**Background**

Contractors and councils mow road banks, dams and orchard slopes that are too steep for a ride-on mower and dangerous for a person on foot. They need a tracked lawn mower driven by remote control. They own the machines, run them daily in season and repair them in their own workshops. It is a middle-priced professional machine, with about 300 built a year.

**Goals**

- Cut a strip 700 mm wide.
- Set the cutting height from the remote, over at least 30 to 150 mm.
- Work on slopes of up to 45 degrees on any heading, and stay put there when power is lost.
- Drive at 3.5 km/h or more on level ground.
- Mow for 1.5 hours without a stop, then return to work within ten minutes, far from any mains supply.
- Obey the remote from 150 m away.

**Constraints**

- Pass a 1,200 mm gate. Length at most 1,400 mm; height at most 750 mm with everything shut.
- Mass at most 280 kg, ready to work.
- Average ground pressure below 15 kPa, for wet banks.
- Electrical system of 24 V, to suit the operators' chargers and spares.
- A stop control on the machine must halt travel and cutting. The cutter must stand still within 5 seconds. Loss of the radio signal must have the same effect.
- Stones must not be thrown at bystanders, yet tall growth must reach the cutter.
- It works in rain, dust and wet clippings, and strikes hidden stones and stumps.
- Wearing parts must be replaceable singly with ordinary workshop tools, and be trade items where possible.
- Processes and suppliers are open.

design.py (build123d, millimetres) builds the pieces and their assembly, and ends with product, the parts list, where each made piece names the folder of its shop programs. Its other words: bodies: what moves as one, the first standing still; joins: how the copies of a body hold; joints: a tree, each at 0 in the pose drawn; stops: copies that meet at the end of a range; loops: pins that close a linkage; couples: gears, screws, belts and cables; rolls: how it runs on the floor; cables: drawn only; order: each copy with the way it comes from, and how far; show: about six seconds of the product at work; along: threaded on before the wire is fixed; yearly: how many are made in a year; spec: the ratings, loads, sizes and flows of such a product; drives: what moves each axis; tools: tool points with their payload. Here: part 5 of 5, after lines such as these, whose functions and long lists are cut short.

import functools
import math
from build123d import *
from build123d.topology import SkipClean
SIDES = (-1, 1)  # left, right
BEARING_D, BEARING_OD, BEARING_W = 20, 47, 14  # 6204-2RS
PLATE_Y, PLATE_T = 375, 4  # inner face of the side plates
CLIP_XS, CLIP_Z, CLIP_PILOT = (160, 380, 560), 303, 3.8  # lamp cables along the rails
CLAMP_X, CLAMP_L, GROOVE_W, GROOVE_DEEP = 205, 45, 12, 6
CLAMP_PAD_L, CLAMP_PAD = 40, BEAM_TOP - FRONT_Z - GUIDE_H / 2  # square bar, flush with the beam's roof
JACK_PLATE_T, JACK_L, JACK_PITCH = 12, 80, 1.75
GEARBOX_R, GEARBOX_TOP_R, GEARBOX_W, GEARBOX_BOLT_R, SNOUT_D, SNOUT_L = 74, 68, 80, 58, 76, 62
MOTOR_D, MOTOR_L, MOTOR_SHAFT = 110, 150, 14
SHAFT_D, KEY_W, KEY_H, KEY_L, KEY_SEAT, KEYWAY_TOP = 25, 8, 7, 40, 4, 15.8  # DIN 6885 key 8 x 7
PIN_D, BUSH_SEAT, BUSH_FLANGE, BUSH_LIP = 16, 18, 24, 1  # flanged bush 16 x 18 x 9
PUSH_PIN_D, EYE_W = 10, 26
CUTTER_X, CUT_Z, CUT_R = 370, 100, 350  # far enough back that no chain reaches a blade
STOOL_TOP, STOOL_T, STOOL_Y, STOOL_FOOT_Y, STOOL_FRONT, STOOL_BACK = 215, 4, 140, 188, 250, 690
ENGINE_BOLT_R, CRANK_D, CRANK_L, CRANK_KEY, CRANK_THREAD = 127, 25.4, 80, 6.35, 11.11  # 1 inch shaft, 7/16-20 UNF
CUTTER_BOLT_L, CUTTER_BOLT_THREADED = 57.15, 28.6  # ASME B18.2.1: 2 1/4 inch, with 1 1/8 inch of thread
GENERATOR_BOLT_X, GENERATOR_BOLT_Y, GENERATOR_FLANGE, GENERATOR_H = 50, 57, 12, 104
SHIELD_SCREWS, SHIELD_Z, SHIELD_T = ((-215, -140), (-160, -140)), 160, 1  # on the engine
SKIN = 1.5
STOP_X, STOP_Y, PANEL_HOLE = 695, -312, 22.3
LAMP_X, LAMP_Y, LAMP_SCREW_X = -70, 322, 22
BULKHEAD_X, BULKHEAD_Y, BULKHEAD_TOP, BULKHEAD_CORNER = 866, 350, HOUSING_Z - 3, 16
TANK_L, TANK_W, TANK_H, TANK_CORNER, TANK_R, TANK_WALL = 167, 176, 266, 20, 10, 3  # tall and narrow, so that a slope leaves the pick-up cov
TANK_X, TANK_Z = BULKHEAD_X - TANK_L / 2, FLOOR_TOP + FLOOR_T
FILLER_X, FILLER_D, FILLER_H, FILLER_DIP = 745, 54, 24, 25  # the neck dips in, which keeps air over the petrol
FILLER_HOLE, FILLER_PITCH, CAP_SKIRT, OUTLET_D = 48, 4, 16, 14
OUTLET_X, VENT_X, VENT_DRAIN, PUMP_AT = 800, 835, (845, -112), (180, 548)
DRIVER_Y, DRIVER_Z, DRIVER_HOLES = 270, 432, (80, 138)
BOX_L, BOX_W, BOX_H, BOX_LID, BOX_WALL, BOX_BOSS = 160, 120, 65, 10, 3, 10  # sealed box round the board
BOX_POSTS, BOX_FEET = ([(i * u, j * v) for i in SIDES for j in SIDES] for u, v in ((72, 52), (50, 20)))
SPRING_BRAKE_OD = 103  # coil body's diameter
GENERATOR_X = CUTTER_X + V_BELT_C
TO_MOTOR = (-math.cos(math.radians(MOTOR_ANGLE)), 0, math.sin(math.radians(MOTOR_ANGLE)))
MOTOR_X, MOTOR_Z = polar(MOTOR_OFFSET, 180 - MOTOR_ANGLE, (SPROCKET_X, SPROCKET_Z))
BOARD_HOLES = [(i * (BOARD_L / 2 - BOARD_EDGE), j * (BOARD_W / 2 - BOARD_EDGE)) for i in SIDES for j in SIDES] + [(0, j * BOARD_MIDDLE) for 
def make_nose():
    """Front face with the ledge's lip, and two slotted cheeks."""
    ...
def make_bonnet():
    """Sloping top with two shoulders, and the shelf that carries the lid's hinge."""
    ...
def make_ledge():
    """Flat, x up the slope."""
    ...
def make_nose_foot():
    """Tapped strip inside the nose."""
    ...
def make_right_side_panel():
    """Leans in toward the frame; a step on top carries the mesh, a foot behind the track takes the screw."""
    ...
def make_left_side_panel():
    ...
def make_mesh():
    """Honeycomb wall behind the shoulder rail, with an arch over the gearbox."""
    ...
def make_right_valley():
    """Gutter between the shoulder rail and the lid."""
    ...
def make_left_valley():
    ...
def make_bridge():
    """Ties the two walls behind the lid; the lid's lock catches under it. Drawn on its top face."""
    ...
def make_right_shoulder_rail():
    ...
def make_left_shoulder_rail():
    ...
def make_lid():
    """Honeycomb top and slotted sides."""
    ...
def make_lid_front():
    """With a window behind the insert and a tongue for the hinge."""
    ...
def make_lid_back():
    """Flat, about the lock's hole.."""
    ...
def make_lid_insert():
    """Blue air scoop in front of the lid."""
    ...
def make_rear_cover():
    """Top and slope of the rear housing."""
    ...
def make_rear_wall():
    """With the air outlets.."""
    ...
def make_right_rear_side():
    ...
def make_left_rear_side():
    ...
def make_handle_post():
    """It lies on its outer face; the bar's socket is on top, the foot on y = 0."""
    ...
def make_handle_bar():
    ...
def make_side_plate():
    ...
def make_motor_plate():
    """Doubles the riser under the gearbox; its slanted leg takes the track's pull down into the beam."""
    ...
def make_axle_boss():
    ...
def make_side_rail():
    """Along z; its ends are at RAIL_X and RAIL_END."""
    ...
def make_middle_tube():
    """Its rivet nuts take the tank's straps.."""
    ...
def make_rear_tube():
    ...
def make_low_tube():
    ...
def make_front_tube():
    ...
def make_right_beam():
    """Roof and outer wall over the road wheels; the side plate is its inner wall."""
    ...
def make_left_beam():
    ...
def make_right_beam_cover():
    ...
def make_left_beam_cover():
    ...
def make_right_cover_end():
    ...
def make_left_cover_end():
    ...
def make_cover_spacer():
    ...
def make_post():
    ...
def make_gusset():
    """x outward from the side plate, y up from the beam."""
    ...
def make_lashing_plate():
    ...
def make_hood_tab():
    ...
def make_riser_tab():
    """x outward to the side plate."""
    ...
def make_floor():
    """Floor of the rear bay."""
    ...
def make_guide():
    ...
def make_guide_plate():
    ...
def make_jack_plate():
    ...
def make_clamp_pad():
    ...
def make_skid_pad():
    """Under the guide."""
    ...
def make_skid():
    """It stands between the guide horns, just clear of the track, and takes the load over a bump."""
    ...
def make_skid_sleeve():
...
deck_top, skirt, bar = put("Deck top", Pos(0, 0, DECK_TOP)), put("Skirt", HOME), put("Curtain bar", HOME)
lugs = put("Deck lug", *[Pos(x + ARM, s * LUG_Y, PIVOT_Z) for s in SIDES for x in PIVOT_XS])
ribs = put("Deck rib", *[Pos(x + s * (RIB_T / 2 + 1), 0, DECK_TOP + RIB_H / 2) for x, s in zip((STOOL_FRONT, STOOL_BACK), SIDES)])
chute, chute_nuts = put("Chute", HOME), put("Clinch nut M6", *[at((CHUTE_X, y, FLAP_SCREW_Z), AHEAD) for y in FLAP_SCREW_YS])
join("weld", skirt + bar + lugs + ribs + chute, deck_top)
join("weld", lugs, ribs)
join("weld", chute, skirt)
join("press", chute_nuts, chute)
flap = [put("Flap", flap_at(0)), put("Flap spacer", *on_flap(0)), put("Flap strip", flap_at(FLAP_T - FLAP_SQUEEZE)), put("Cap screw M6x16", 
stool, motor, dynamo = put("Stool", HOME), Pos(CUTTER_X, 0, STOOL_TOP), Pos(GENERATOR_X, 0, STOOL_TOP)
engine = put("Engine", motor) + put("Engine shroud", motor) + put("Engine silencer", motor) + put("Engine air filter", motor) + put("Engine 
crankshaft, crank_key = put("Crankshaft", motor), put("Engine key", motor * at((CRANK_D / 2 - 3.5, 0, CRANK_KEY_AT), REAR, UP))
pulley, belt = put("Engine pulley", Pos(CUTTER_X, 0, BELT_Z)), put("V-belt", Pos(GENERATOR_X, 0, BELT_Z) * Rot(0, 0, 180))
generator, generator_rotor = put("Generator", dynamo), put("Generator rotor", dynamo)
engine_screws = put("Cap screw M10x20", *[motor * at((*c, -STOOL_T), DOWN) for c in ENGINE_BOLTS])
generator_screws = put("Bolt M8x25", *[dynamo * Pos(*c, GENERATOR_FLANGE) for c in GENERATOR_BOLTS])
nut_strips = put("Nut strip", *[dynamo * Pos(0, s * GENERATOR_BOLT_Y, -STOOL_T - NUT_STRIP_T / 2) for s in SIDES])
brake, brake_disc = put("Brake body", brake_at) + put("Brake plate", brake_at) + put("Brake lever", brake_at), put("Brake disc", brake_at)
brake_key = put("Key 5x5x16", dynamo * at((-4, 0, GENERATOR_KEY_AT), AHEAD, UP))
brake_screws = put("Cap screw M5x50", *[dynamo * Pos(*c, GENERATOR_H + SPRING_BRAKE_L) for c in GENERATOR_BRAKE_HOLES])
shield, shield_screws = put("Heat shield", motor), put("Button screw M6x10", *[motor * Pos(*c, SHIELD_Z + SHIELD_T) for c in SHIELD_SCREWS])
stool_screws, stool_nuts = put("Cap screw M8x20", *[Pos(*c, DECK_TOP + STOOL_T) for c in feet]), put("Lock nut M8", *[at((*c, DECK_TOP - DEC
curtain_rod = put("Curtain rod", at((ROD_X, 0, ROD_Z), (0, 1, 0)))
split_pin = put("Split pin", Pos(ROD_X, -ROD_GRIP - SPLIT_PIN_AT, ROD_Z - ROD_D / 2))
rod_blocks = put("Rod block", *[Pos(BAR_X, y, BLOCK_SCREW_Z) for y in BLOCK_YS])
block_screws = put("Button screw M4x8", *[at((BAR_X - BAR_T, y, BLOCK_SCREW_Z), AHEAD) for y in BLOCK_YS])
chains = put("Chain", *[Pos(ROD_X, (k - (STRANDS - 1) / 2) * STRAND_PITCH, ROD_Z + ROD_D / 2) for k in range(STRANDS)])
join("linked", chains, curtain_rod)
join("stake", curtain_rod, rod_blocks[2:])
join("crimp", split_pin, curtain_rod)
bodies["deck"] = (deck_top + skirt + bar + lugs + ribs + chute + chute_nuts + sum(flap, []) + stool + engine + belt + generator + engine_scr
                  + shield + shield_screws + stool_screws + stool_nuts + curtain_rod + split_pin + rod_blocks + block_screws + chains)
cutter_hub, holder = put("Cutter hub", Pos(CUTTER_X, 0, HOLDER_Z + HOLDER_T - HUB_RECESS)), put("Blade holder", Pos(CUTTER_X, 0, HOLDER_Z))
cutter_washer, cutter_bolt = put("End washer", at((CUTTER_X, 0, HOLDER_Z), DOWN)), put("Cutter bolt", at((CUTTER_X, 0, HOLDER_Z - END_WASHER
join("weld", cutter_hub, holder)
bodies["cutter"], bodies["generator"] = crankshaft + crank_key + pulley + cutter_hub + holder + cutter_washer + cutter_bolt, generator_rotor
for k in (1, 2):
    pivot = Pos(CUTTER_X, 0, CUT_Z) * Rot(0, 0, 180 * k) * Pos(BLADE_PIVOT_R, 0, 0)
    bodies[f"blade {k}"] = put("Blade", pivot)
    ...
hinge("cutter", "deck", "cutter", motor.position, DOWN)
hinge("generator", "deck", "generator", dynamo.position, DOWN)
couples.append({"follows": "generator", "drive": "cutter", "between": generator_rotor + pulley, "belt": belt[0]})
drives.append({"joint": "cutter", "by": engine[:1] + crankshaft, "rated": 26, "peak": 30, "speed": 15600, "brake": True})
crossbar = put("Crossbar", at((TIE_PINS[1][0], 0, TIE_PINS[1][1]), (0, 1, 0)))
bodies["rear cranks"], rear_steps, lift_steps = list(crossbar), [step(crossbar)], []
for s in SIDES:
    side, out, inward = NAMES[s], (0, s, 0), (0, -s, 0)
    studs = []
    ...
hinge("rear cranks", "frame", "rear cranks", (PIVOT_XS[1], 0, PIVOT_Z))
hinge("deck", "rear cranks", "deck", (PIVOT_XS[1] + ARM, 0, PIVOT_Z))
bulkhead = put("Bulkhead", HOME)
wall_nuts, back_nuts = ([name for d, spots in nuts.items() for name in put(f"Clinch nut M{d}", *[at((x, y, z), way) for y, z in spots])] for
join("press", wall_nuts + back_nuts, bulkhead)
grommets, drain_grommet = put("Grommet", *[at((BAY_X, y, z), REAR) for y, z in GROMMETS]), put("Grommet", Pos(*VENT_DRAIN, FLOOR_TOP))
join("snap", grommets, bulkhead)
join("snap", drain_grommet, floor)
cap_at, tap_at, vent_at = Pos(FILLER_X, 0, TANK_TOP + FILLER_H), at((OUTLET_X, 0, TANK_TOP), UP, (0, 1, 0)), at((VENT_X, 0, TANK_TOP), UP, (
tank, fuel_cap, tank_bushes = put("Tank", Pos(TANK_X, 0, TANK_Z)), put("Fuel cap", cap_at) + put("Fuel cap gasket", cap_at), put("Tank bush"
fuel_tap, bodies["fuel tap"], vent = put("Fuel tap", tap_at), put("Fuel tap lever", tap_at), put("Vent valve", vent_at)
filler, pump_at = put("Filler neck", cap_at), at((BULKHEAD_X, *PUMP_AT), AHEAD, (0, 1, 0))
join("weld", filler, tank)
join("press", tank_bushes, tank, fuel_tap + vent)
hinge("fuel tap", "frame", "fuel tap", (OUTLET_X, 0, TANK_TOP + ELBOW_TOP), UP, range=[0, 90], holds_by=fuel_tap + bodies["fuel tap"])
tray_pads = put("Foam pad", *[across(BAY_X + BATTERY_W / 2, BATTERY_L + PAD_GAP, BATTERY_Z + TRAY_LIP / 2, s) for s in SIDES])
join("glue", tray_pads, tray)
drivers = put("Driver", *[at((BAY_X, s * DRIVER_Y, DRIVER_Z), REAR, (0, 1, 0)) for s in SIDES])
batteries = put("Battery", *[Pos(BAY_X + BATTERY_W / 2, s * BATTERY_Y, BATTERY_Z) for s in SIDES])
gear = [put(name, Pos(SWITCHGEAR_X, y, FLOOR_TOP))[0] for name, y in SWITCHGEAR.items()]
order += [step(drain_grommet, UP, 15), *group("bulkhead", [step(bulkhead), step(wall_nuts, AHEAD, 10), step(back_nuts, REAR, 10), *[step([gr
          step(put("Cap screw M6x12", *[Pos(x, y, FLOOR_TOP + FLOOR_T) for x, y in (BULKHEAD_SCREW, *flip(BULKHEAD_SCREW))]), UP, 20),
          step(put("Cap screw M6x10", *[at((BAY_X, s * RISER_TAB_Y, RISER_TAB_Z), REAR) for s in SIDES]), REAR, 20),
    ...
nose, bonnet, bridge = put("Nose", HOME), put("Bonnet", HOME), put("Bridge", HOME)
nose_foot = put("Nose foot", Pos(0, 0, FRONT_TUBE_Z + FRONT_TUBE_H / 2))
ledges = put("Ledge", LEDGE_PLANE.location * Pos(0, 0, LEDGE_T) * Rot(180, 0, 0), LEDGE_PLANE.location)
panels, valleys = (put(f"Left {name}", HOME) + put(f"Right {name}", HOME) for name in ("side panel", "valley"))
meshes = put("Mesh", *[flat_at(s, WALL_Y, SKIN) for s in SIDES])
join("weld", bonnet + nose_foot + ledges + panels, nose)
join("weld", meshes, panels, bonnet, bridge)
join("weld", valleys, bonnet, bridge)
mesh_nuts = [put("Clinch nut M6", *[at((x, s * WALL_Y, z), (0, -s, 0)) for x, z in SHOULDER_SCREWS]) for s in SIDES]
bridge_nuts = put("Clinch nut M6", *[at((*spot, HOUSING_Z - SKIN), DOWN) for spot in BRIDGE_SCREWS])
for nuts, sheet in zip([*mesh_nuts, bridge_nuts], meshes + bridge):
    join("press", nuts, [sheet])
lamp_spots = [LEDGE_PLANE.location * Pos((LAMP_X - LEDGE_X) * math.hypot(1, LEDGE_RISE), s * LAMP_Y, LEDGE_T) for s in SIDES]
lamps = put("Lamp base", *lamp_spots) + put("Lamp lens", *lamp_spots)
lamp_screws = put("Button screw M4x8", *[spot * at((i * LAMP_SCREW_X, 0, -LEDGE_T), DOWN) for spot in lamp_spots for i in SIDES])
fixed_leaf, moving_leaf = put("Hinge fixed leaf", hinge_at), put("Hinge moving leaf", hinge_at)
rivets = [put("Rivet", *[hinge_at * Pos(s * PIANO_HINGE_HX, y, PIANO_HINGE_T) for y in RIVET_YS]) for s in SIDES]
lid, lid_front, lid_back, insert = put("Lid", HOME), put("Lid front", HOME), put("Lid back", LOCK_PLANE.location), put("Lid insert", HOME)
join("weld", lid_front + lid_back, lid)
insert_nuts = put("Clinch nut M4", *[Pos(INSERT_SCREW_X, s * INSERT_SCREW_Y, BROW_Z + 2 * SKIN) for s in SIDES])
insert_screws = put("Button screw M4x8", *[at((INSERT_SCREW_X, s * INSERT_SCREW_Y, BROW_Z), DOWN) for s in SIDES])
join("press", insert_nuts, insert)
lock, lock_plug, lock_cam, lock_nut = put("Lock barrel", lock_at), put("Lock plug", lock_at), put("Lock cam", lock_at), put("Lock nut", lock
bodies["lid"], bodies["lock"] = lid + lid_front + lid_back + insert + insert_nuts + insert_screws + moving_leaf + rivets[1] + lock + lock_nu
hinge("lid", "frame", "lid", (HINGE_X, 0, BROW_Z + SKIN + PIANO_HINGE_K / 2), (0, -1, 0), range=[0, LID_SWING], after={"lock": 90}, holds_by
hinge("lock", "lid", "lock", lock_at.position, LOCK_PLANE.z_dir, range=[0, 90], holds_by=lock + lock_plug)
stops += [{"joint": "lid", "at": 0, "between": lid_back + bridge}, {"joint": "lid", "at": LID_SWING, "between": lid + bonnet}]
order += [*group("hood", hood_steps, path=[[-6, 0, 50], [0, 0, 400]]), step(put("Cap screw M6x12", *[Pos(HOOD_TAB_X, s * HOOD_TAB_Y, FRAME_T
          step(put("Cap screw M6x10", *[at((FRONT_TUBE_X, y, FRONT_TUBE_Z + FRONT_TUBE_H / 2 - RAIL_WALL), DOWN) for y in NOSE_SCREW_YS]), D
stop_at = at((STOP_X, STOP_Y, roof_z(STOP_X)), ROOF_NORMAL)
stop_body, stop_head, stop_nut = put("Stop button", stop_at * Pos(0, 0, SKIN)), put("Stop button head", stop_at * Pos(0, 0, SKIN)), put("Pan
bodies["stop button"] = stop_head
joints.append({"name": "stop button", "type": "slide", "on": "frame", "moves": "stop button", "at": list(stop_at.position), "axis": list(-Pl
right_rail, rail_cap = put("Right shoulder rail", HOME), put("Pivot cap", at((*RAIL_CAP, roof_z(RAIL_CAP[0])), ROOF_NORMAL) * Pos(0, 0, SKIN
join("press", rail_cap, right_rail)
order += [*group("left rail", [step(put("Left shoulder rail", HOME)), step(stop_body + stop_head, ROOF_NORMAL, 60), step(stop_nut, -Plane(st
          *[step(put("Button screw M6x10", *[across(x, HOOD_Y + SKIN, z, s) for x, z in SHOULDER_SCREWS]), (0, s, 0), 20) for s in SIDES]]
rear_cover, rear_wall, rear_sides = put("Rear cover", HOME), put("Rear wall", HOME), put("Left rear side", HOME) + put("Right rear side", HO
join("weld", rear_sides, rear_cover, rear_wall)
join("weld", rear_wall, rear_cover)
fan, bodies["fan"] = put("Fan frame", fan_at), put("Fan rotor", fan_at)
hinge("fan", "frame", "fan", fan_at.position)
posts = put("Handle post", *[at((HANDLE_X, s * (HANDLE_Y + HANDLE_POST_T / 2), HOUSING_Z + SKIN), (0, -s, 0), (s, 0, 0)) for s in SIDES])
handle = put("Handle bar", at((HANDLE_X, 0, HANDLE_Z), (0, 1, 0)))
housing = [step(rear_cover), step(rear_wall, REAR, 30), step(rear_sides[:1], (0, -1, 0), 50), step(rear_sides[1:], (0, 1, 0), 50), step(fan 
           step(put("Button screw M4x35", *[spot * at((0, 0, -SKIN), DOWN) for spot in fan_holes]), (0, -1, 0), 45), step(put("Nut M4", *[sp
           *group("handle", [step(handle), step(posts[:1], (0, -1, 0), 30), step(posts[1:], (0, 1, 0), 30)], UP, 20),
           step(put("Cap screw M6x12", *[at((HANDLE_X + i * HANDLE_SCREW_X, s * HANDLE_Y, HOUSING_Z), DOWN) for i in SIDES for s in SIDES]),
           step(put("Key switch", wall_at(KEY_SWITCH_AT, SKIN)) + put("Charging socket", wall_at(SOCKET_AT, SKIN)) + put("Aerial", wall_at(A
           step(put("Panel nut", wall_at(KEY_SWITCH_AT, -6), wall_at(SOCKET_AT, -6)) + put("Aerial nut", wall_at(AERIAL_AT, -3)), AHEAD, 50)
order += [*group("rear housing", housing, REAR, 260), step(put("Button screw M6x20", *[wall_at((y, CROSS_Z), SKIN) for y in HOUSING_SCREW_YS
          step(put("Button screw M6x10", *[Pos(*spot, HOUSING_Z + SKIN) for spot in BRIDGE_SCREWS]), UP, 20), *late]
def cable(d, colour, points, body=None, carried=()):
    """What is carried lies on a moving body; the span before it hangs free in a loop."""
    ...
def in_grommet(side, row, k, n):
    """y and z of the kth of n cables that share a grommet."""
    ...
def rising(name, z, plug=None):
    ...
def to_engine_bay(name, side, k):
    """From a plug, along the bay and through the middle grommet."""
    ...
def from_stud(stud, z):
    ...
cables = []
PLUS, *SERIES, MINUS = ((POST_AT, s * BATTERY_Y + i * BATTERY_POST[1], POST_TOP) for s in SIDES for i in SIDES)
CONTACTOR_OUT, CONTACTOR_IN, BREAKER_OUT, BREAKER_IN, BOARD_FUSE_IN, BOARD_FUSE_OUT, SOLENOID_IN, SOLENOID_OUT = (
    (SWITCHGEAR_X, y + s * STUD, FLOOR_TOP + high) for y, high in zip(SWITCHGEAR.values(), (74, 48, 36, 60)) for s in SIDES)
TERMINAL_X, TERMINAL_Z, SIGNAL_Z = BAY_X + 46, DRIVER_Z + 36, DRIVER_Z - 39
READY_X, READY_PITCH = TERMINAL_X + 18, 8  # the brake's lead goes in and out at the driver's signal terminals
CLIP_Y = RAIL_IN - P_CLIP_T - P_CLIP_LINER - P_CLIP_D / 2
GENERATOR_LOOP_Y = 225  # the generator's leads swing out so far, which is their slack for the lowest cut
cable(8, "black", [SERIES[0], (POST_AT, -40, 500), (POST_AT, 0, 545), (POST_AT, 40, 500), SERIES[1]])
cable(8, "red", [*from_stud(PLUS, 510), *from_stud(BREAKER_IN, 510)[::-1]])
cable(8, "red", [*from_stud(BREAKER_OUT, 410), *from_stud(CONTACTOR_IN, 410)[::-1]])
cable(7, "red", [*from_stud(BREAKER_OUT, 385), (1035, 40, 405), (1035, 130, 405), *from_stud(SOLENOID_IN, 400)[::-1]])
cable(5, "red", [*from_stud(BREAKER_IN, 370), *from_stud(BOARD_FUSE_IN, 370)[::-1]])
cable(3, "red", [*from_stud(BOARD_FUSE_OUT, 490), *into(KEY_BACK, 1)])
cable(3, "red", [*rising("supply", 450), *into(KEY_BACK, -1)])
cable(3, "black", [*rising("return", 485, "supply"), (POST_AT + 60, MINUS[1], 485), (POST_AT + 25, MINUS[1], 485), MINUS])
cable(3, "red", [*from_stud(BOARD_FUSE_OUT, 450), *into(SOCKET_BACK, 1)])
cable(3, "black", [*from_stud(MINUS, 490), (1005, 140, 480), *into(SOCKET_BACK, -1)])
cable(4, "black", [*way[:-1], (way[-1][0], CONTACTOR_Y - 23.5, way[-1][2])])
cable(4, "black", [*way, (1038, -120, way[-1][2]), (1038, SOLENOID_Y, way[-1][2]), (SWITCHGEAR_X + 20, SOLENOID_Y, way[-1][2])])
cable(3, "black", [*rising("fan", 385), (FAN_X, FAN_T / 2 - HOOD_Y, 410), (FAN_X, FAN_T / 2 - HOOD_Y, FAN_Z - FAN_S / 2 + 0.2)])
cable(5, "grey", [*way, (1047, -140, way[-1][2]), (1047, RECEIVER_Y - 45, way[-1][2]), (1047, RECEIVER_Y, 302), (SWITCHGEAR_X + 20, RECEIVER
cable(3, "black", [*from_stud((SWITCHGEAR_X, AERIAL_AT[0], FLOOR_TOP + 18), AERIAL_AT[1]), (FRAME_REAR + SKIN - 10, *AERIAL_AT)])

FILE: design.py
for s in SIDES:
    side, lane = NAMES[s], 1010 + 15 * s
    terminal = lambda k: (TERMINAL_X, s * (DRIVER_Y + 18 * (k - 2)), TERMINAL_Z)
    cable(8, "red", [*from_stud(CONTACTOR_OUT, 400), (lane, CONTACTOR_OUT[1], TERMINAL_Z), (lane, *terminal(0)[1:]), terminal(0)])
    cable(8, "black", [*from_stud(MINUS, 535 - 10 * s), (970, terminal(1)[1], 535 - 10 * s), (970, *terminal(1)[1:]), terminal(1)])
    for k in range(3):
        y, z = in_grommet(s, 2, k, 3)
        box_y, arch_y = s * (PLATE_Y - GEARBOX_W - 21 - 10 * k), s * (343 - 7 * k)
        box = Vector(MOTOR_X, box_y, MOTOR_Z) + Vector(TO_MOTOR) * 64
        cable(6, "red", [terminal(2 + k), (950 + 7 * k, terminal(2 + k)[1], TERMINAL_Z + 14), (950 + 7 * k, y, z + 10), (TERMINAL_X, y, z), (830, y, z), (805, arch_y, 488), (740, arch_y, 506), (690, arch_y, 502), box + Vector(TO_MOTOR) * (34 + 7 * k), box])
    way = rising(f"{side} driver", SIGNAL_Z)
    cable(4, "grey", [*way, (way[-1][0], s * (DRIVER_Y - 12), SIGNAL_Z), (TERMINAL_X, s * (DRIVER_Y - 12), SIGNAL_Z)])
    y, z = in_grommet(s, 1, 0, 6)
    motor_end = s * (PLATE_Y + MOTOR_END)
    cable(4, "grey", [(TERMINAL_X, s * (DRIVER_Y + 12), SIGNAL_Z), (940, s * (DRIVER_Y + 12), SIGNAL_Z), (940, y, z), (825, y, z), (825, motor_end + s * 6, MOTOR_Z), (MOTOR_X + MOTOR_D / 2, motor_end + s * 6, MOTOR_Z)])
    y, z = in_grommet(s, 1, 1, 6)
    way, (ready_in, ready_out) = rising(f"{side} brake", z), (s * (DRIVER_Y + i * READY_PITCH / 2) for i in SIDES)
    cable(4, "black", [*way, (way[-1][0], ready_in, z), (way[-1][0], ready_in, SIGNAL_Z), (TERMINAL_X, ready_in, SIGNAL_Z)])
    cable(4, "black", [(TERMINAL_X, ready_out, SIGNAL_Z), (READY_X, ready_out, SIGNAL_Z), (READY_X, ready_out, z), (READY_X, y, z), (BULKHEAD_X - 30, y, z),
                       (815, motor_end - s * 22, MOTOR_Z), (MOTOR_X + SPRING_BRAKE_OD / 2, motor_end - s * 22, MOTOR_Z)])
    barrel = places["Actuator"][s > 0]
    cable(5, "black", [*to_engine_bay(f"{side} actuator", s, 2), (800, s * 240, 345), (680, s * 275, 340), (645, s * 322, 375), (600, s * 322, 440)], f"{side} actuator", [(barrel * Pos(-38, 0, z)).position for z in (140, 118)])
    lamp = lamp_spots[s > 0].position
    cable(4, "black", [*to_engine_bay(f"{side} lamp", s, 3), (800, s * 245, 325), (705, s * 290, 320), (665, s * CLIP_Y, CLIP_Z), (40, s * CLIP_Y, CLIP_Z), (lamp.X + 2.6, lamp.Y, lamp.Z - 13.5), lamp])
STOP_BACK = (stop_at * Pos(0, 0, SKIN - 48)).position
cable(4, "yellow", [*to_engine_bay("stop", -1, 4), (835, -260, 440), (835, -280, 545), (STOP_BACK.X, STOP_Y, 550), STOP_BACK])
cable(4, "black", [*to_engine_bay("ignition", -1, 5), (800, -215, 352), (670, -215, 352), (650, -215, 390)], "deck", [(450, -215, 410), (430, -215, 330), (CUTTER_X + 10, -170, 320), (CUTTER_X + 10, -108, 320)])
BRAKE_LEAD, CARBURETTOR = Vector(GENERATOR_X + SPRING_BRAKE_OD / 2, 0, STOOL_TOP + GENERATOR_H + 22), Vector(CUTTER_X - 125, 136, STOOL_TOP + 120)
cable(4, "black", [*to_engine_bay("cutter brake", 1, 4), (800, 190, 352), (690, 160, 352), (665, 150, 400)], "deck", [BRAKE_LEAD + (22, 70, 0), BRAKE_LEAD + (22, 0, 0), BRAKE_LEAD])
cable(4, "black", [], "deck", [BRAKE_LEAD, BRAKE_LEAD + (22, 0, 0), (675, 126, STOOL_TOP + 4), (275, 126, STOOL_TOP + 4), CARBURETTOR + (30, -10, -35), CARBURETTOR + (0, -10, -35)])
PUMP_LEAD = (pump_at * Pos(12, 20, 34)).position
cable(4, "black", [*to_engine_bay("pump", 1, 5), (815, 215, 460), PUMP_LEAD - (0, 0, 25), PUMP_LEAD])
for k, (colour, start) in enumerate((("red", [*from_stud(SOLENOID_OUT, 400)]), ("black", [*from_stud(MINUS, 500), (970, 185, 490)]))):  # starter and earth
    y, z = in_grommet(1, 0, k, 2)
    stud = Vector(CUTTER_X + STARTER_AT[0], STARTER_AT[1] + 40, STOOL_TOP + STARTER_STUDS[k])
    cable(7, colour, [*start, (965, y, z), (825, y, z), (785, 215 + 15 * k, 335), (675, 215 + 15 * k, 335), (650, 215 + 15 * k, 385)], "deck", [(455, 215 + 15 * k, 415), (stud.X, 215 + 15 * k, stud.Z), stud])
for k, (colour, start) in enumerate((("red", [*from_stud(BREAKER_OUT, 395), (968, -40, 395)]), ("black", [*from_stud(MINUS, 560), (975, -201, 560)]))):  # generator
    y, z = in_grommet(-1, 0, k, 2)
    stud = Vector(GENERATOR_X + 14 - 28 * k, REGULATOR_Y, STOOL_TOP + REGULATOR_Z)
    loop = -GENERATOR_LOOP_Y - 15 * k
    cable(7, colour, [*start, (968 + 7 * k, y, z), (825, y, z), (790, -180 - 15 * k, 345), (735, loop, 335), (710, loop, 335)], "deck", [(stud.X + 32, loop, stud.Z + 8), (stud.X, loop, stud.Z), stud])
TAP_END, VENT_END = ((spot * Pos(ELBOW_L, 0, ELBOW_Z)).position for spot in (tap_at, vent_at))
PUMP_IN, PUMP_OUT = ((pump_at * Pos(s * PUMP_SPIGOT, 0, PUMP_PORT)).position for s in SIDES)

cable(11, "black", [TAP_END, TAP_END + (0, 45, 2), PUMP_IN - (0, 30, 0), PUMP_IN])  # fuel hoses
cable(11, "black", [PUMP_OUT, PUMP_OUT + (0, 40, 0), (600, 240, 555), (550, 230, 530)], "deck", [(320, 215, 430), (305, 200, 360), CARBURETTOR + (50, 4, 0), CARBURETTOR + (0, 4, 0)])
cable(11, "black", [VENT_END, (VENT_X, VENT_DRAIN[1], VENT_END.Z), (*VENT_DRAIN, 480), (*VENT_DRAIN, 180)])  # vent hose, open under the floor


if __name__ == "__main__":
    assembly = Compound(children=[
        *copies("Battery tray", make_battery_tray()),  # Battery tray
        *copies("Side plate", make_side_plate()),  # Side plate
        *copies("Side rail", make_side_rail()),  # Side rail
        *copies("Middle tube", make_middle_tube()),  # Middle tube
        *copies("Rear tube", make_rear_tube()),  # Rear tube
        *copies("Low tube", make_low_tube()),  # Low tube
        *copies("Front tube", make_front_tube()),  # Front tube
        *copies("Floor", make_floor()),  # Floor
        *copies("Left beam", make_left_beam()),  # Left beam
        *copies("Right beam", make_right_beam()),  # Right beam
        *copies("Guide", make_guide()),  # Guide
        *copies("Guide plate", make_guide_plate()),  # Guide plate
        *copies("Jack plate", make_jack_plate()),  # Jack plate
        *copies("Clamp pad", make_clamp_pad()),  # Clamp pad
        *copies("Skid pad", make_skid_pad()),  # Skid pad
        *copies("Motor plate", make_motor_plate()),  # Motor plate
        *copies("Axle boss", make_axle_boss()),  # Axle boss
        *copies("Post", make_post()),  # Post
        *copies("Gusset", make_gusset()),  # Gusset
        *copies("Lashing plate", make_lashing_plate()),  # Lashing plate
        *copies("Hood tab", make_hood_tab()),  # Hood tab
        *copies("Riser tab", make_riser_tab()),  # Riser tab
        *copies("Outrigger", make_outrigger()),  # Outrigger
        *copies("Anchor", make_anchor()),  # Anchor
        *copies("Slider", make_slider()),  # Slider
        *copies("Rod block", make_rod_block()),  # Rod block
        *copies("Curtain rod", make_curtain_rod()),  # Curtain rod
        *copies("Flap strip", make_flap_strip()),  # Flap strip
        *copies("Front axle", make_front_axle()),  # Front axle
        *copies("Wheel axle", make_wheel_axle()),  # Wheel axle
        *copies("Axle ring", make_axle_ring()),  # Axle ring
        *copies("Bearing spacer", make_bearing_spacer()),  # Bearing spacer
        *copies("End washer", make_end_washer()),  # End washer
        *copies("Cover spacer", make_cover_spacer()),  # Cover spacer
        *copies("Sprocket hub", make_sprocket_hub()),  # Sprocket hub
        *copies("Blade bush", make_blade_bush()),  # Blade bush
        *copies("Flap spacer", make_flap_spacer()),  # Flap spacer
        *copies("Pivot pin", make_pivot_pin()),  # Pivot pin
        *copies("Deck pin", make_deck_pin()),  # Deck pin
        *copies("Actuator pin", make_actuator_pin()),  # Actuator pin
        *copies("Tie stud", make_tie_stud()),  # Tie stud
        *copies("Front idler", make_front_idler()),  # Front idler
        *copies("Road wheel", make_road_wheel()),  # Road wheel
        *copies("Skid", make_skid()),  # Skid
        *copies("Skid sleeve", make_skid_sleeve()),  # Skid sleeve
        *copies("Rear idler", make_rear_idler()),  # Rear idler
        *copies("Sprocket", make_sprocket()),  # Sprocket
        *copies("Left beam cover", make_left_beam_cover()),  # Left beam cover
        *copies("Right beam cover", make_right_beam_cover()),  # Right beam cover
        *copies("Left cover end", make_left_cover_end()),  # Left cover end
        *copies("Right cover end", make_right_cover_end()),  # Right cover end
        *copies("Deck top", make_deck_top()),  # Deck top
        *copies("Skirt", make_skirt()),  # Skirt
        *copies("Curtain bar", make_curtain_bar()),  # Curtain bar
        *copies("Deck lug", make_deck_lug()),  # Deck lug
        *copies("Deck rib", make_deck_rib()),  # Deck rib
        *copies("Chute", make_chute()),  # Chute
        *copies("Stool", make_stool()),  # Stool
        *copies("Nut strip", make_nut_strip()),  # Nut strip
        *copies("Crossbar", make_crossbar()),  # Crossbar
        *copies("Front crank", make_front_crank()),  # Front crank
        *copies("Rear crank", make_rear_crank()),  # Rear crank
        *copies("Crank hub", make_crank_hub()),  # Crank hub
        *copies("Tie rod", make_tie_rod()),  # Tie rod
        *copies("Cutter hub", make_cutter_hub()),  # Cutter hub
        *copies("Blade holder", make_blade_holder()),  # Blade holder
        *copies("Blade", make_blade()),  # Blade
        *copies("Heat shield", make_heat_shield()),  # Heat shield
        *copies("Flap", make_flap()),  # Flap
        *copies("Bulkhead", make_bulkhead()),  # Bulkhead
        *copies("Tank strap", make_tank_strap()),  # Tank strap
        *copies("Battery strap", make_battery_strap()),  # Battery strap
        *copies("Tank", make_tank()),  # Tank
        *copies("Control board", make_control_board()),  # Control board
        *copies("Nose", make_nose()),  # Nose
        *copies("Bonnet", make_bonnet()),  # Bonnet
        *copies("Bridge", make_bridge()),  # Bridge
        *copies("Ledge", make_ledge()),  # Ledge
        *copies("Left side panel", make_left_side_panel()),  # Left side panel
        *copies("Right side panel", make_right_side_panel()),  # Right side panel
        *copies("Left valley", make_left_valley()),  # Left valley
        *copies("Right valley", make_right_valley()),  # Right valley
        *copies("Mesh", make_mesh()),  # Mesh
        *copies("Lid", make_lid()),  # Lid
        *copies("Lid front", make_lid_front()),  # Lid front
        *copies("Lid back", make_lid_back()),  # Lid back
        *copies("Rear cover", make_rear_cover()),  # Rear cover
        *copies("Rear wall", make_rear_wall()),  # Rear wall
        *copies("Left rear side", make_left_rear_side()),  # Left rear side
        *copies("Right rear side", make_right_rear_side()),  # Right rear side
        *copies("Nose foot", make_nose_foot()),  # Nose foot
        *copies("Lid insert", make_lid_insert()),  # Lid insert
        *copies("Left shoulder rail", make_left_shoulder_rail()),  # Left shoulder rail
        *copies("Right shoulder rail", make_right_shoulder_rail()),  # Right shoulder rail
        *copies("Handle post", make_handle_post()),  # Handle post
        *copies("Handle bar", make_handle_bar()),  # Handle bar
        *copies("Cap screw M3x6", cap_screw(3, 6)),  # Cap screw M3x6
        *copies("Cap screw M4x20", cap_screw(4, 20)),  # Cap screw M4x20
        *copies("Cap screw M5x12", cap_screw(5, 12)),  # Cap screw M5x12
        *copies("Cap screw M5x50", cap_screw(5, 50)),  # Cap screw M5x50
        *copies("Cap screw M6x10", cap_screw(6, 10)),  # Cap screw M6x10
        *copies("Cap screw M6x12", cap_screw(6, 12)),  # Cap screw M6x12
        *copies("Cap screw M6x16", cap_screw(6, 16)),  # Cap screw M6x16
        *copies("Cap screw M8x20", cap_screw(8, 20)),  # Cap screw M8x20
        *copies("Cap screw M8x30", cap_screw(8, 30)),  # Cap screw M8x30
        *copies("Cap screw M10x20", cap_screw(10, 20)),  # Cap screw M10x20
        *copies("Cap screw M10x25", cap_screw(10, 25)),  # Cap screw M10x25
        *copies("Button screw M4x8", button_screw(4, 8)),  # Button screw M4x8
        *copies("Button screw M4x35", button_screw(4, 35)),  # Button screw M4x35
        *copies("Button screw M6x10", button_screw(6, 10)),  # Button screw M6x10
        *copies("Button screw M6x20", button_screw(6, 20)),  # Button screw M6x20
        *copies("Button screw M6x40", button_screw(6, 40)),  # Button screw M6x40
        *copies("Button screw M10x20", button_screw(10, 20)),  # Button screw M10x20
        *copies("Button screw M10x25", button_screw(10, 25)),  # Button screw M10x25
        *copies("Bolt M8x25", hex_bolt(8, 25)),  # Bolt M8x25
        *copies("Bolt M10x45", hex_bolt(10, CLAMP_L)),  # Bolt M10x45
        *copies("Bolt M12x35", hex_bolt(12, 35)),  # Bolt M12x35
        *copies("Bolt M12x80", hex_bolt(12, 80)),  # Bolt M12x80
        *copies("Nut M4", hex_nut(4)),  # Nut M4
        *copies("Nut M10", hex_nut(10)),  # Nut M10
        *copies("Thin nut M12", hex_nut(12, thin=True)),  # Thin nut M12
        *copies("Lock nut M8", hex_nut(8, 2.4)),  # Lock nut M8
        *copies("Lock nut M12", hex_nut(12, 3.6)),  # Lock nut M12
        *copies("Clinch nut M4", clinch_nut(4)),  # Clinch nut M4
        *copies("Clinch nut M5", clinch_nut(5)),  # Clinch nut M5
        *copies("Clinch nut M6", clinch_nut(6)),  # Clinch nut M6
        *copies("Bearing outer ring", ring(29.2, BEARING_OD, BEARING_W)),  # Bearing outer ring
        *copies("Bearing inner ring", ring(BEARING_D, 28.6, BEARING_W)),  # Bearing inner ring
        *copies("E-clip 12", e_clip(PIN_D)),  # E-clip 12
        *copies("E-clip 8", e_clip(PUSH_PIN_D)),  # E-clip 8
        *copies("Split pin", make_split_pin()),  # Split pin
        *copies("Rivet", make_rivet()),  # Rivet
        *copies("Track", make_track()),  # Track
        *copies("Gearbox", make_gearbox()),  # Gearbox
        *copies("Gearbox shaft", make_gearbox_shaft()),  # Gearbox shaft
        *copies("Gearbox bearing", make_gearbox_bearing()),  # Gearbox bearing
        *copies("Gearbox seal", make_gearbox_seal()),  # Gearbox seal
        *copies("Motor stator", make_motor_stator()),  # Motor stator
        *copies("Motor rotor", make_motor_rotor()),  # Motor rotor
        *copies("Brake body", make_spring_brake_body()),  # Brake body
        *copies("Brake plate", make_spring_brake_plate()),  # Brake plate
        *copies("Brake disc", make_spring_brake_rotor()),  # Brake disc
        *copies("Brake lever", make_spring_brake_lever()),  # Brake lever
        *copies("Key 5x5x16", parallel_key(5, 5, 16)),  # Key 5x5x16
        *copies("Key 8x7x40", parallel_key(KEY_W, KEY_H, KEY_L)),  # Key 8x7x40
        *copies("Engine key", parallel_key(CRANK_KEY, CRANK_KEY, CRANK_KEY_L)),  # Engine key
        *copies("Engine", make_engine()),  # Engine
        *copies("Engine shroud", make_engine_shroud()),  # Engine shroud
        *copies("Engine silencer", make_engine_silencer()),  # Engine silencer
        *copies("Engine air filter", make_engine_air_filter()),  # Engine air filter
        *copies("Engine starter", make_engine_starter()),  # Engine starter
        *copies("Crankshaft", make_crankshaft()),  # Crankshaft
        *copies("Cutter bolt", hex_bolt(CRANK_THREAD, CUTTER_BOLT_L)),  # Cutter bolt
        *copies("Engine pulley", make_engine_pulley()),  # Engine pulley
        *copies("V-belt", make_v_belt_belt()),  # V-belt
        *copies("Generator", make_generator()),  # Generator
        *copies("Generator rotor", make_generator_rotor()),  # Generator rotor
        *copies("Chain", make_chain()),  # Chain
        *copies("Bush", make_bush()),  # Bush
        *copies("Pivot cap", make_pivot_cap()),  # Pivot cap
        *copies("Actuator", make_actuator()),  # Actuator
        *copies("Actuator rod", make_actuator_rod()),  # Actuator rod
        *copies("Grommet", make_rubber_grommet_grommet()),  # Grommet
        *copies("Filler neck", make_filler_neck()),  # Filler neck
        *copies("Fuel cap", make_fuel_cap()),  # Fuel cap
        *copies("Fuel cap gasket", make_fuel_cap_gasket()),  # Fuel cap gasket
        *copies("Tank bush", make_tank_bush()),  # Tank bush
        *copies("Fuel tap", make_fuel_tap()),  # Fuel tap
        *copies("Fuel tap lever", make_fuel_tap_lever()),  # Fuel tap lever
        *copies("Vent valve", make_vent_valve()),  # Vent valve
        *copies("Fuel pump", make_fuel_pump()),  # Fuel pump
        *copies("Board box", make_board_box()),  # Board box
        *copies("Board box lid", make_board_box_lid()),  # Board box lid
        *copies("Cable entry", make_cable_entry()),  # Cable entry
        *copies("Driver", make_driver()),  # Driver
        *copies("Battery", make_battery()),  # Battery
        *copies("Contactor", make_contactor()),  # Contactor
        *copies("Breaker", make_breaker()),  # Breaker
        *copies("Starter solenoid", make_solenoid()),  # Starter solenoid
        *copies("Receiver", make_receiver()),  # Receiver
        *copies("Aerial", make_aerial()),  # Aerial
        *copies("Aerial nut", panel_nut(6.35, 10, 3)),  # Aerial nut
        *copies("Stop button", make_stop_body()),  # Stop button
        *copies("Stop button head", make_stop_head()),  # Stop button head
        *copies("Key switch", make_key_switch()),  # Key switch
        *copies("Charging socket", make_charging_socket()),  # Charging socket
        *copies("Panel nut", panel_nut(22, 32, 6)),  # Panel nut
        *copies("Lamp base", make_lamp_base()),  # Lamp base
        *copies("Lamp lens", make_lamp_lens()),  # Lamp lens
        *copies("Hinge fixed leaf", hinge_leaf(-1, 1)),  # Hinge fixed leaf
        *copies("Hinge moving leaf", hinge_leaf(1, 0)),  # Hinge moving leaf
        *copies("Lock barrel", make_cam_lock_barrel()),  # Lock barrel
        *copies("Lock plug", make_cam_lock_plug()),  # Lock plug
        *copies("Lock cam", make_cam_lock_cam()),  # Lock cam
        *copies("Lock nut", make_cam_lock_nut()),  # Lock nut
        *copies("Fan frame", make_fan_frame()),  # Fan frame
        *copies("Fan rotor", make_fan_rotor()),  # Fan rotor
        *copies("Rivet nut", make_rivet_nut_nut()),  # Rivet nut
        *copies("P-clip band", make_p_clip_band()),  # P-clip band
        *copies("P-clip liner", make_p_clip_liner()),  # P-clip liner
        *copies("Tapping screw", make_tapping_screw()),  # Tapping screw
        *copies("Foam pad", make_foam_pad()),  # Foam pad
        *copies("Board fuse", make_fuse()),  # Board fuse
    ])

GREY, BLACK, BLUE, ZINC = "#3b4048 paint", "#1b1d21 paint", "#2fb4dc paint", "zinc steel"
STEEL, SHEET, BAR, C45, ALUMINIUM = "mild steel S235", "steel DC01", "free-cutting steel 11SMnPb30", "steel C45", "aluminium 6061-T6"
GEARMOTOR = "brushless geared motor 24 V 1200 W 3500 rpm with Hall sensors, steel brake face and 45:1 spur gearbox"
BEARING = "sealed ball bearing 6204-2RS, 20 x 47 x 14"
BRAKE = "spring-applied brake 8 N m, 24 V, bore 14, 103 x 42.8, with latching hand release"
ENGINE = "single-cylinder vertical-shaft petrol engine 452 cc, governor fixed at 2600 rpm (7 kW), automatic choke, fuel cut-off solenoid, 24 V electric start, spark arrester, shaft 25.4"
GENERATOR = "generator 28 V 1500 W with regulator, A 80 pulley, keyed tail shaft and steel brake face"
ACTUATOR = f"electric linear actuator 24 V, 1500 N, stroke {ACTUATOR_STROKE}, forked eyes for 10 mm pins"
STOP = "low emergency stop button 22 mm, 32 mm head, latching, 1 NC, 24 V 10 A"
LAMP = "LED marker lamp 24 V 2 W"
HINGE = "stainless piano hinge 40 x 1.2, 240 long, drilled for rivets"
LOCK = "quarter-turn cabinet lock, 19 mm barrel, with a screwed-on cam of 35"
P_CLIP = "P-clip 4 mm, band 12 wide, rubber-lined steel, M5"
FUEL_CAP = "unvented screw cap for a 54 x 4 neck, with NBR gasket"
FUEL_TAP = "push-in elbow fuel tap with dip tube and strainer, for 8 mm hose"
BOX = "polycarbonate box IP65, 160 x 120 x 75, with board bosses, lid gasket and an 18-way membrane cable entry"
FAN = "axial fan 80 x 80 x 25, 24 V, 64 m3/h"


def made(folder, material, finish, **more):
    return {"folder": folder, "material": material, "finish": finish, **more}


def standard(name, finish=ZINC):
    return {"bought": name, "finish": finish}


def unit(name, material, finish, grams, **more):
    return {"bought": name, "material": material, "finish": finish, "grams": grams, **more}


def tapped(d, pitch, z0, z1, *centres, male=False):
    return [{"male": male, "d": d, "pitch": pitch, "from": [*c, z0], "to": [*c, z1]} for c in centres]


product = {
    "name": "Tracked remote-control slope mower, 700 mm cut",
    "yearly": 300,
    "pieces": {
        "Battery tray": made("battery_tray", SHEET, GREY),
        "Side plate": made("side_plate", STEEL, GREY),
        "Side rail": made("side_rail", STEEL, GREY),
        "Middle tube": made("middle_tube", STEEL, GREY),
        "Rear tube": made("rear_tube", STEEL, GREY),
        "Low tube": made("low_tube", STEEL, GREY),
        "Front tube": made("front_tube", STEEL, GREY),
        "Floor": made("floor", STEEL, GREY),
        "Left beam": made("left_beam", STEEL, GREY),
        "Right beam": made("right_beam", STEEL, GREY),
        "Guide": made("guide", STEEL, GREY),
        "Guide plate": made("guide_plate", STEEL, GREY),
        "Jack plate": made("jack_plate", STEEL, GREY, threads=tapped(12, 1.75, 0, JACK_PLATE_T, (0, 0))),
        "Clamp pad": made("clamp_pad", STEEL, GREY, threads=tapped(10, 1.5, -CLAMP_PAD / 2, CLAMP_PAD / 2, (0, 0))),
        "Skid pad": made("skid_pad", STEEL, GREY),
        "Motor plate": made("motor_plate", STEEL, GREY),
        "Axle boss": made("axle_boss", STEEL, GREY),
        "Post": made("post", STEEL, GREY),
        "Gusset": made("gusset", STEEL, GREY),
        "Lashing plate": made("lashing_plate", STEEL, GREY),
        "Hood tab": made("hood_tab", STEEL, GREY),
        "Riser tab": made("riser_tab", STEEL, GREY),
        "Outrigger": made("outrigger", STEEL, GREY),
        "Anchor": made("anchor", STEEL, GREY),
        "Slider": made("slider", STEEL, ZINC),
        "Rod block": made("rod_block", STEEL, ZINC),
        "Curtain rod": made("curtain_rod", STEEL, ZINC, set=True),
        "Flap strip": made("flap_strip", STEEL, ZINC),
        "Front axle": made("front_axle", C45, ZINC),
        "Wheel axle": made("wheel_axle", C45, ZINC),
        "Axle ring": made("axle_ring", BAR, ZINC),
        "Bearing spacer": made("bearing_spacer", BAR, ZINC),
        "End washer": made("end_washer", BAR, ZINC),
        "Cover spacer": made("cover_spacer", BAR, ZINC),
        "Sprocket hub": made("sprocket_hub", BAR, ZINC),
        "Blade bush": made("blade_bush", C45, ZINC),
        "Flap spacer": made("flap_spacer", BAR, ZINC),
        "Pivot pin": made("pivot_pin", C45, ZINC),
        "Deck pin": made("deck_pin", C45, ZINC),
        "Actuator pin": made("actuator_pin", C45, ZINC),
        "Tie stud": made("tie_stud", C45, ZINC),
        "Front idler": made("front_idler", "PA6-GF30", "black plastic"),
        "Road wheel": made("road_wheel", "acetal (POM)", "black plastic"),
        "Skid": made("skid", "acetal (POM)", "black plastic"),
        "Skid sleeve": made("skid_sleeve", BAR, ZINC),
        "Rear idler": made("rear_idler", ALUMINIUM, "aluminium"),
        "Sprocket": made("sprocket", "wear steel 450 HB", BLACK),
        "Left beam cover": made("left_beam_cover", SHEET, GREY),
        "Right beam cover": made("right_beam_cover", SHEET, GREY),
        "Left cover end": made("left_cover_end", SHEET, GREY),
        "Right cover end": made("right_cover_end", SHEET, GREY),
        "Deck top": made("deck_top", STEEL, GREY),
        "Skirt": made("skirt", STEEL, GREY),
        "Curtain bar": made("curtain_bar", STEEL, GREY),
        "Deck lug": made("deck_lug", STEEL, GREY),
        "Deck rib": made("deck_rib", STEEL, GREY),
        "Chute": made("chute", STEEL, GREY),
        "Stool": made("stool", STEEL, BLACK),
        "Nut strip": made("nut_strip", STEEL, ZINC),
        "Crossbar": made("crossbar", STEEL, BLACK),
        "Front crank": made("front_crank", STEEL, BLACK),
        "Rear crank": made("rear_crank", STEEL, BLACK),
        "Crank hub": made("crank_hub", STEEL, BLACK),
        "Tie rod": made("tie_rod", STEEL, BLACK),
        "Cutter hub": made("cutter_hub", "structural steel S355", BLACK),
        "Blade holder": made("blade_holder", "structural steel S355", BLACK),
        "Blade": made("blade", "alloy steel 42CrMo4", BLACK),
        "Heat shield": made("heat_shield", "stainless steel 304", "stainless steel"),
        "Flap": made("flap", "rubber", "black rubber"),
        "Bulkhead": made("bulkhead", SHEET, BLACK),
        "Tank strap": made("tank_strap", SHEET, BLACK),
        "Battery strap": made("battery_strap", SHEET, BLACK),
        "Tank": made("tank", "HDPE", "black plastic"),
        "Control board": made("control_board", "FR4", "green"),
        "Nose": made("nose", SHEET, GREY),
        "Bonnet": made("bonnet", SHEET, GREY),
        "Bridge": made("bridge", SHEET, GREY),
        "Ledge": made("ledge", SHEET, GREY),
        "Left side panel": made("left_side_panel", SHEET, GREY),
        "Right side panel": made("right_side_panel", SHEET, GREY),
        "Left valley": made("left_valley", SHEET, GREY),
        "Right valley": made("right_valley", SHEET, GREY),
        "Mesh": made("mesh", SHEET, GREY),
        "Lid": made("lid", SHEET, GREY),
        "Lid front": made("lid_front", SHEET, GREY),
        "Lid back": made("lid_back", SHEET, GREY),
        "Rear cover": made("rear_cover", SHEET, GREY),
        "Rear wall": made("rear_wall", SHEET, GREY),
        "Left rear side": made("left_rear_side", SHEET, GREY),
        "Right rear side": made("right_rear_side", SHEET, GREY),
        "Nose foot": made("nose_foot", STEEL, GREY),
        "Lid insert": made("lid_insert", SHEET, BLUE),
        "Left shoulder rail": made("left_shoulder_rail", SHEET, BLUE),
        "Right shoulder rail": made("right_shoulder_rail", SHEET, BLUE),
        "Handle post": made("handle_post", ALUMINIUM, BLUE),
        "Handle bar": made("handle_bar", ALUMINIUM, GREY),
        "Cap screw M3x6": standard("ISO4762 M3x6"),
        "Cap screw M4x20": standard("ISO4762 M4x20"),
        "Cap screw M5x12": standard("ISO4762 M5x12"),
        "Cap screw M5x50": standard("ISO4762 M5x50"),
        "Cap screw M6x10": standard("ISO4762 M6x10"),
        "Cap screw M6x12": standard("ISO4762 M6x12"),
        "Cap screw M6x16": standard("ISO4762 M6x16"),
        "Cap screw M8x20": standard("ISO4762 M8x20"),
        "Cap screw M8x30": standard("ISO4762 M8x30"),
        "Cap screw M10x20": standard("ISO4762 M10x20"),
        "Cap screw M10x25": standard("ISO4762 M10x25"),
        "Button screw M4x8": standard("ISO7380 M4x8"),
        "Button screw M4x35": standard("ISO7380 M4x35", "blackened steel"),
        "Button screw M6x10": standard("ISO7380 M6x10", "blackened steel"),
        "Button screw M6x20": standard("ISO7380 M6x20", "blackened steel"),
        "Button screw M6x40": standard("ISO7380 M6x40", "blackened steel"),
        "Button screw M10x20": standard("ISO7380 M10x20"),
        "Button screw M10x25": standard("ISO7380 M10x25", "blackened steel"),
        "Bolt M8x25": standard("ISO4017 M8x25"),
        "Bolt M10x45": standard("ISO4017 M10x45", "blackened steel"),
        "Bolt M12x35": standard("ISO4017 M12x35"),
        "Bolt M12x80": standard("ISO4017 M12x80"),
        "Nut M4": standard("ISO4032 M4"),
        "Nut M10": standard("ISO4032 M10", "blackened steel"),
        "Thin nut M12": standard("ISO4035 M12"),
        "Lock nut M8": standard("ISO7040 M8"),
        "Lock nut M12": standard("ISO7040 M12"),
        "Clinch nut M4": standard("CLINCH M4"),
        "Clinch nut M5": standard("CLINCH M5"),
        "Clinch nut M6": standard("CLINCH M6"),
        "Bearing outer ring": unit(BEARING, "bearing steel", "steel", 78),
        "Bearing inner ring": unit(BEARING, "bearing steel", "steel", 28),
        "E-clip 12": standard("DIN6799 12"),
        "E-clip 8": standard("DIN6799 8"),
        "Split pin": unit("split pin ISO 1234 1.6 x 12", "mild steel", "zinc steel", 0.2),
        "Rivet": standard("RIVET 4x2.7"),
        "Track": unit("rubber track 150 x 31.75 x 84 on steel cord, with treads 8 high, moulded-in steel drive bars and 84 screw-in steel spikes 6 x 16", "rubber", "#26272b rubber", 9700),
        "Gearbox": unit(GEARMOTOR, "aluminium", "black paint", 2300, threads=tapped(10, 1.5, 0, -20, *GEARBOX_HOLES)),
        "Gearbox shaft": unit(GEARMOTOR, "steel", "steel", 2200, threads=tapped(10, 1.5, OUTPUT_END, OUTPUT_END - 24, (0, 0))),
        "Gearbox bearing": unit(GEARMOTOR, "steel", "steel", 200),
        "Gearbox seal": unit(GEARMOTOR, "rubber NBR", "black rubber", 20),
        "Motor stator": unit(GEARMOTOR, "aluminium, steel and copper", "black paint", 3000, threads=tapped(5, 0.8, MOTOR_END, MOTOR_END + 11, *BRAKE_HOLES)),
        "Motor rotor": unit(GEARMOTOR, "steel and magnets", "steel", 1100),
        "Brake body": unit(BRAKE, "mild steel S235", "zinc steel", 1008),
        "Brake plate": unit(BRAKE, "mild steel S235", "nitrided grey steel", 348),
        "Brake disc": unit(BRAKE, "steel hub, aluminium disc with linings", "black linings", 144),
        "Brake lever": unit(BRAKE, "mild steel S235", "zinc steel", 80),
        "Key 5x5x16": unit("parallel key DIN 6885 A 5 x 5 x 16", "steel C45", "steel", 3),
        "Key 8x7x40": unit("parallel key DIN 6885 A 8 x 7 x 40", "steel C45", "steel", 17),
        "Engine key": unit("square key 1/4 inch, 63 long", "steel C45", "steel", 19),
        "Engine": unit(ENGINE, "aluminium", "#4a4d52 paint", 14500, threads=tapped(10, 1.5, 0, 22, *ENGINE_BOLTS)),
        "Engine shroud": unit(ENGINE, "PA6-GF30", "black plastic", 1500),
        "Engine silencer": unit(ENGINE, "aluminised steel", "black paint", 2000, threads=tapped(6, 1, SHIELD_Z, SHIELD_Z - 12, *SHIELD_SCREWS)),
        "Engine air filter": unit(ENGINE, "PA6-GF30", "black plastic", 900),
        "Engine starter": unit(ENGINE, "steel", "black paint", 1600),
        "Crankshaft": unit(ENGINE, "steel", "steel", 9500, threads=tapped(CRANK_THREAD, 1.27, -CRANK_L, 32 - CRANK_L, (0, 0))),
        "Cutter bolt": unit("hexagon bolt 7/16-20 UNF x 2 1/4 inch, grade 8", "steel", "zinc steel", 55, threads=tapped(CRANK_THREAD, 1.27, -CUTTER_BOLT_L, CUTTER_BOLT_THREADED - CUTTER_BOLT_L, (0, 0), male=True)),
        "Engine pulley": unit("V-pulley A 140, bore 25.4 with keyway", "cast iron", "blackened steel", 1200),
        "V-belt": unit("V-belt A31, 13 x 8, inside length 787", "rubber", "black rubber", 86, flexible=True),
        "Generator": unit(GENERATOR, "aluminium, steel and copper", "aluminium", 3300, threads=tapped(5, 0.8, GENERATOR_H, GENERATOR_H - 11, *GENERATOR_BRAKE_HOLES)),
        "Generator rotor": unit(GENERATOR, "steel and magnets", "steel", 1900),
        "Chain": unit("link chain DIN5685-C 4 x 32, 3 links, zinc-plated", "mild steel", "zinc steel", 25.4),
        "Bush": unit("flanged plain bush 16 x 18 x 9, flange 24, plastic", "filled pa6 with solid lubricant", "dark grey plastic", 1),
        "Pivot cap": unit("push-in cap for a 38 mm hole", "rubber EPDM", "black rubber", 10),
        "Actuator": unit(ACTUATOR, "aluminium and zinc", "aluminium", 750),
        "Actuator rod": unit(ACTUATOR, "stainless steel", "chrome", 300),
        "Grommet": unit("rubber grommet for a 25 mm hole, 25 x 19, 2 mm panel", "rubber", "black rubber", 2.7, flexible=True),
        "Filler neck": unit("spin-weld filler neck 54 x 4, for a 48 mm hole", "HDPE", "black plastic", 20, threads=tapped(FILLER_D, FILLER_PITCH, -CAP_SKIRT, 0, (0, 0), male=True)),
        "Fuel cap": unit(FUEL_CAP, "PA6", "black plastic", 30, threads=tapped(FILLER_D, FILLER_PITCH, -CAP_SKIRT, 0, (0, 0))),
        "Fuel cap gasket": unit(FUEL_CAP, "rubber NBR", "black rubber", 4),
        "Tank bush": unit("fuel tank bush for a 14 mm hole, bore 8", "rubber NBR", "black rubber", 2),
        "Fuel tap": unit(FUEL_TAP, "zinc die-cast", "zinc steel", 70),
        "Fuel tap lever": unit(FUEL_TAP, "zinc die-cast", "zinc steel", 8),
        "Vent valve": unit("push-in roll-over vent valve with float, for 8 mm hose", "acetal (POM)", "black plastic", 12),
        "Fuel pump": unit("electric petrol pump 24 V 20 W, 0.2 bar, 80 l/h, self-priming, with shut-off valve, for 8 mm hose", "steel and copper", "zinc steel", 380),
        "Board box": unit(BOX, "PC", "light grey plastic", 230, threads=tapped(3, 0.5, BOX_WALL + BOX_BOSS, BOX_WALL + BOX_BOSS - 7, *BOARD_HOLES) + tapped(4, 0.7, 0, 7.5, *BOX_FEET) + tapped(4, 0.7, BOX_H, BOX_H - 12, *BOX_POSTS)),
        "Board box lid": unit(BOX, "PC", "light grey plastic", 85),
        "Cable entry": unit(BOX, "rubber NBR", "black rubber", 15),
        "Driver": unit("potted brushless motor driver 24 V, 60 A continuous, peak set to 83 A, with Hall inputs, winding braking above 29 V, and a suppressed 2 A ready contact", "aluminium", "aluminium", 600),
        "Battery": unit("sealed lead battery 12 V 20 Ah, 181 x 77 x 167", "ABS and lead", "black plastic", 5900),
        "Contactor": unit("sealed contactor 24 V, 150 A continuous, 300 A for a minute", "PBT and copper", "black plastic", 350),
        "Breaker": unit("sealed self-resetting circuit breaker 48 V 100 A", "PBT and copper", "black plastic", 120),
        "Starter solenoid": unit("starter solenoid 150 A, coil 24 V", "steel and copper", "brass", 220),
        "Receiver": unit("waterproof radio receiver 2.4 GHz, 8 channels, 5 V", "ABS", "black plastic", 30),
        "Aerial": unit("whip aerial 2.4 GHz on an SMA bulkhead socket", "brass and rubber", "black plastic", 20, threads=tapped(6.35, 0.7, 0, -10, (0, 0), male=True)),
        "Aerial nut": unit("SMA nut 1/4-36", "brass", "brass", 1, threads=tapped(6.35, 0.7, 0, 3, (0, 0))),
        "Stop button": unit(STOP, "PA6", "black plastic", 40, threads=tapped(22, 1.5, 0, -14, (0, 0), male=True)),
        "Stop button head": unit(STOP, "PA6", "red plastic", 8),
        "Key switch": unit("key switch 22 mm, 24 V 20 A", "zinc and PA6", "chrome", 70, threads=tapped(22, 1.5, 0, -14, (0, 0), male=True)),
        "Charging socket": unit("two-pole charging socket 22 mm, 24 V 20 A, with cap", "PA6", "black plastic", 30, threads=tapped(22, 1.5, 0, -14, (0, 0), male=True)),
        "Panel nut": unit("panel nut M22 x 1.5", "PA6", "black plastic", 4, threads=tapped(22, 1.5, 0, 6, (0, 0))),
        "Lamp base": unit(LAMP, "aluminium", "#55595f paint", 110, threads=tapped(4, 0.7, 0, 10, (-LAMP_SCREW_X, 0), (LAMP_SCREW_X, 0))),
        "Lamp lens": unit(LAMP, "PC", "chrome", 15),
        "Hinge fixed leaf": unit(HINGE, "stainless steel", "stainless steel", 75),
        "Hinge moving leaf": unit(HINGE, "stainless steel", "stainless steel", 60),
        "Lock barrel": unit(LOCK, "zinc die-cast", "chrome", 17.6, threads=tapped(19, 1, 0, -16, (0, 0), male=True)),
        "Lock plug": unit(LOCK, "zinc die-cast", "chrome", 12),
        "Lock cam": unit(LOCK, "zinc steel", "zinc steel", 10.5),
        "Lock nut": unit(LOCK, "zinc steel", "zinc steel", 3.2, threads=tapped(19, 1, -2, -5, (0, 0))),
        "Fan frame": unit(FAN, "pbt, glass-filled", "black plastic", 43.5),
        "Fan rotor": unit(FAN, "pbt, glass-filled, on a steel ring magnet", "dark grey plastic", 30),
        "Rivet nut": unit("blind rivet nut M6, flat head, sheet 0.5-3, steel", "zinc steel", "zinc steel", 4.28, threads=tapped(6, 1, -7.5, -14, (0, 0))),
        "P-clip band": unit(P_CLIP, "zinc steel", "zinc steel", 3.9),
        "P-clip liner": unit(P_CLIP, "rubber", "black rubber", 0.5, flexible=True),
        "Tapping screw": standard("TAPPING 4.8x9.5"),
        "Foam pad": unit("self-adhesive EPDM foam strip 25 x 4, 60 long", "foam", "black rubber", 1),
        "Board fuse": unit("blade fuse 20 A, 32 V, in its sealed holder", "PBT and copper", "black plastic", 45),
    },

    "bodies": bodies, "joins": joins, "joints": joints, "stops": stops, "loops": loops, "couples": couples, "drives": drives, "cables": cables, "order": order,
    "rolls": {"along": [-1, 0, 0], "wheels": [[f"{NAMES[s]} track", sprocket] for s, sprocket in zip(SIDES, sprockets)]},
    "tools": [{"on": holder[0], "at": [CUTTER_X, 0, CUT_Z], "payload_kg": 0}],
    "show": [{"move": {"left lift": reach[0]}, "seconds": 1.2}, {"move": {"left lift": reach[1] * 0.6, "cutter": 720}, "seconds": 1.8},
             {"move": {"roll": 700, "cutter": 3600}, "seconds": 3, "steady": True}],
    "spec": {"grams": 220000, "size": [None, 1090, None], "volts": 24, "hot": {"Engine silencer-1": 350},
             # The pump draws petrol up through the tap and feeds the carburettor: its 0.2 bar lifts 2.7 m, where 45 degrees ask 0.6. The hoses stand among the cables
             "flows": [{"of": "petrol", "bar": 0, "in": [FILLER_X, 0, TANK_Z + TANK_H / 2], "out": list(TAP_END - (0, 2, 0)), "open": {"fuel tap": 0}, "shut": {"fuel tap": 90}, "bore": 3},
                       {"of": "petrol", "bar": 0.2, "in": list(PUMP_IN + (0, 2, 0)), "out": list(PUMP_OUT - (0, 2, 0)), "bore": 3}],
             "loads": [{"joint": "cutter", "newton_metres": 30}, *[{"joint": f"{side} track", "newton_metres": 189} for side in NAMES.values()]]},
}
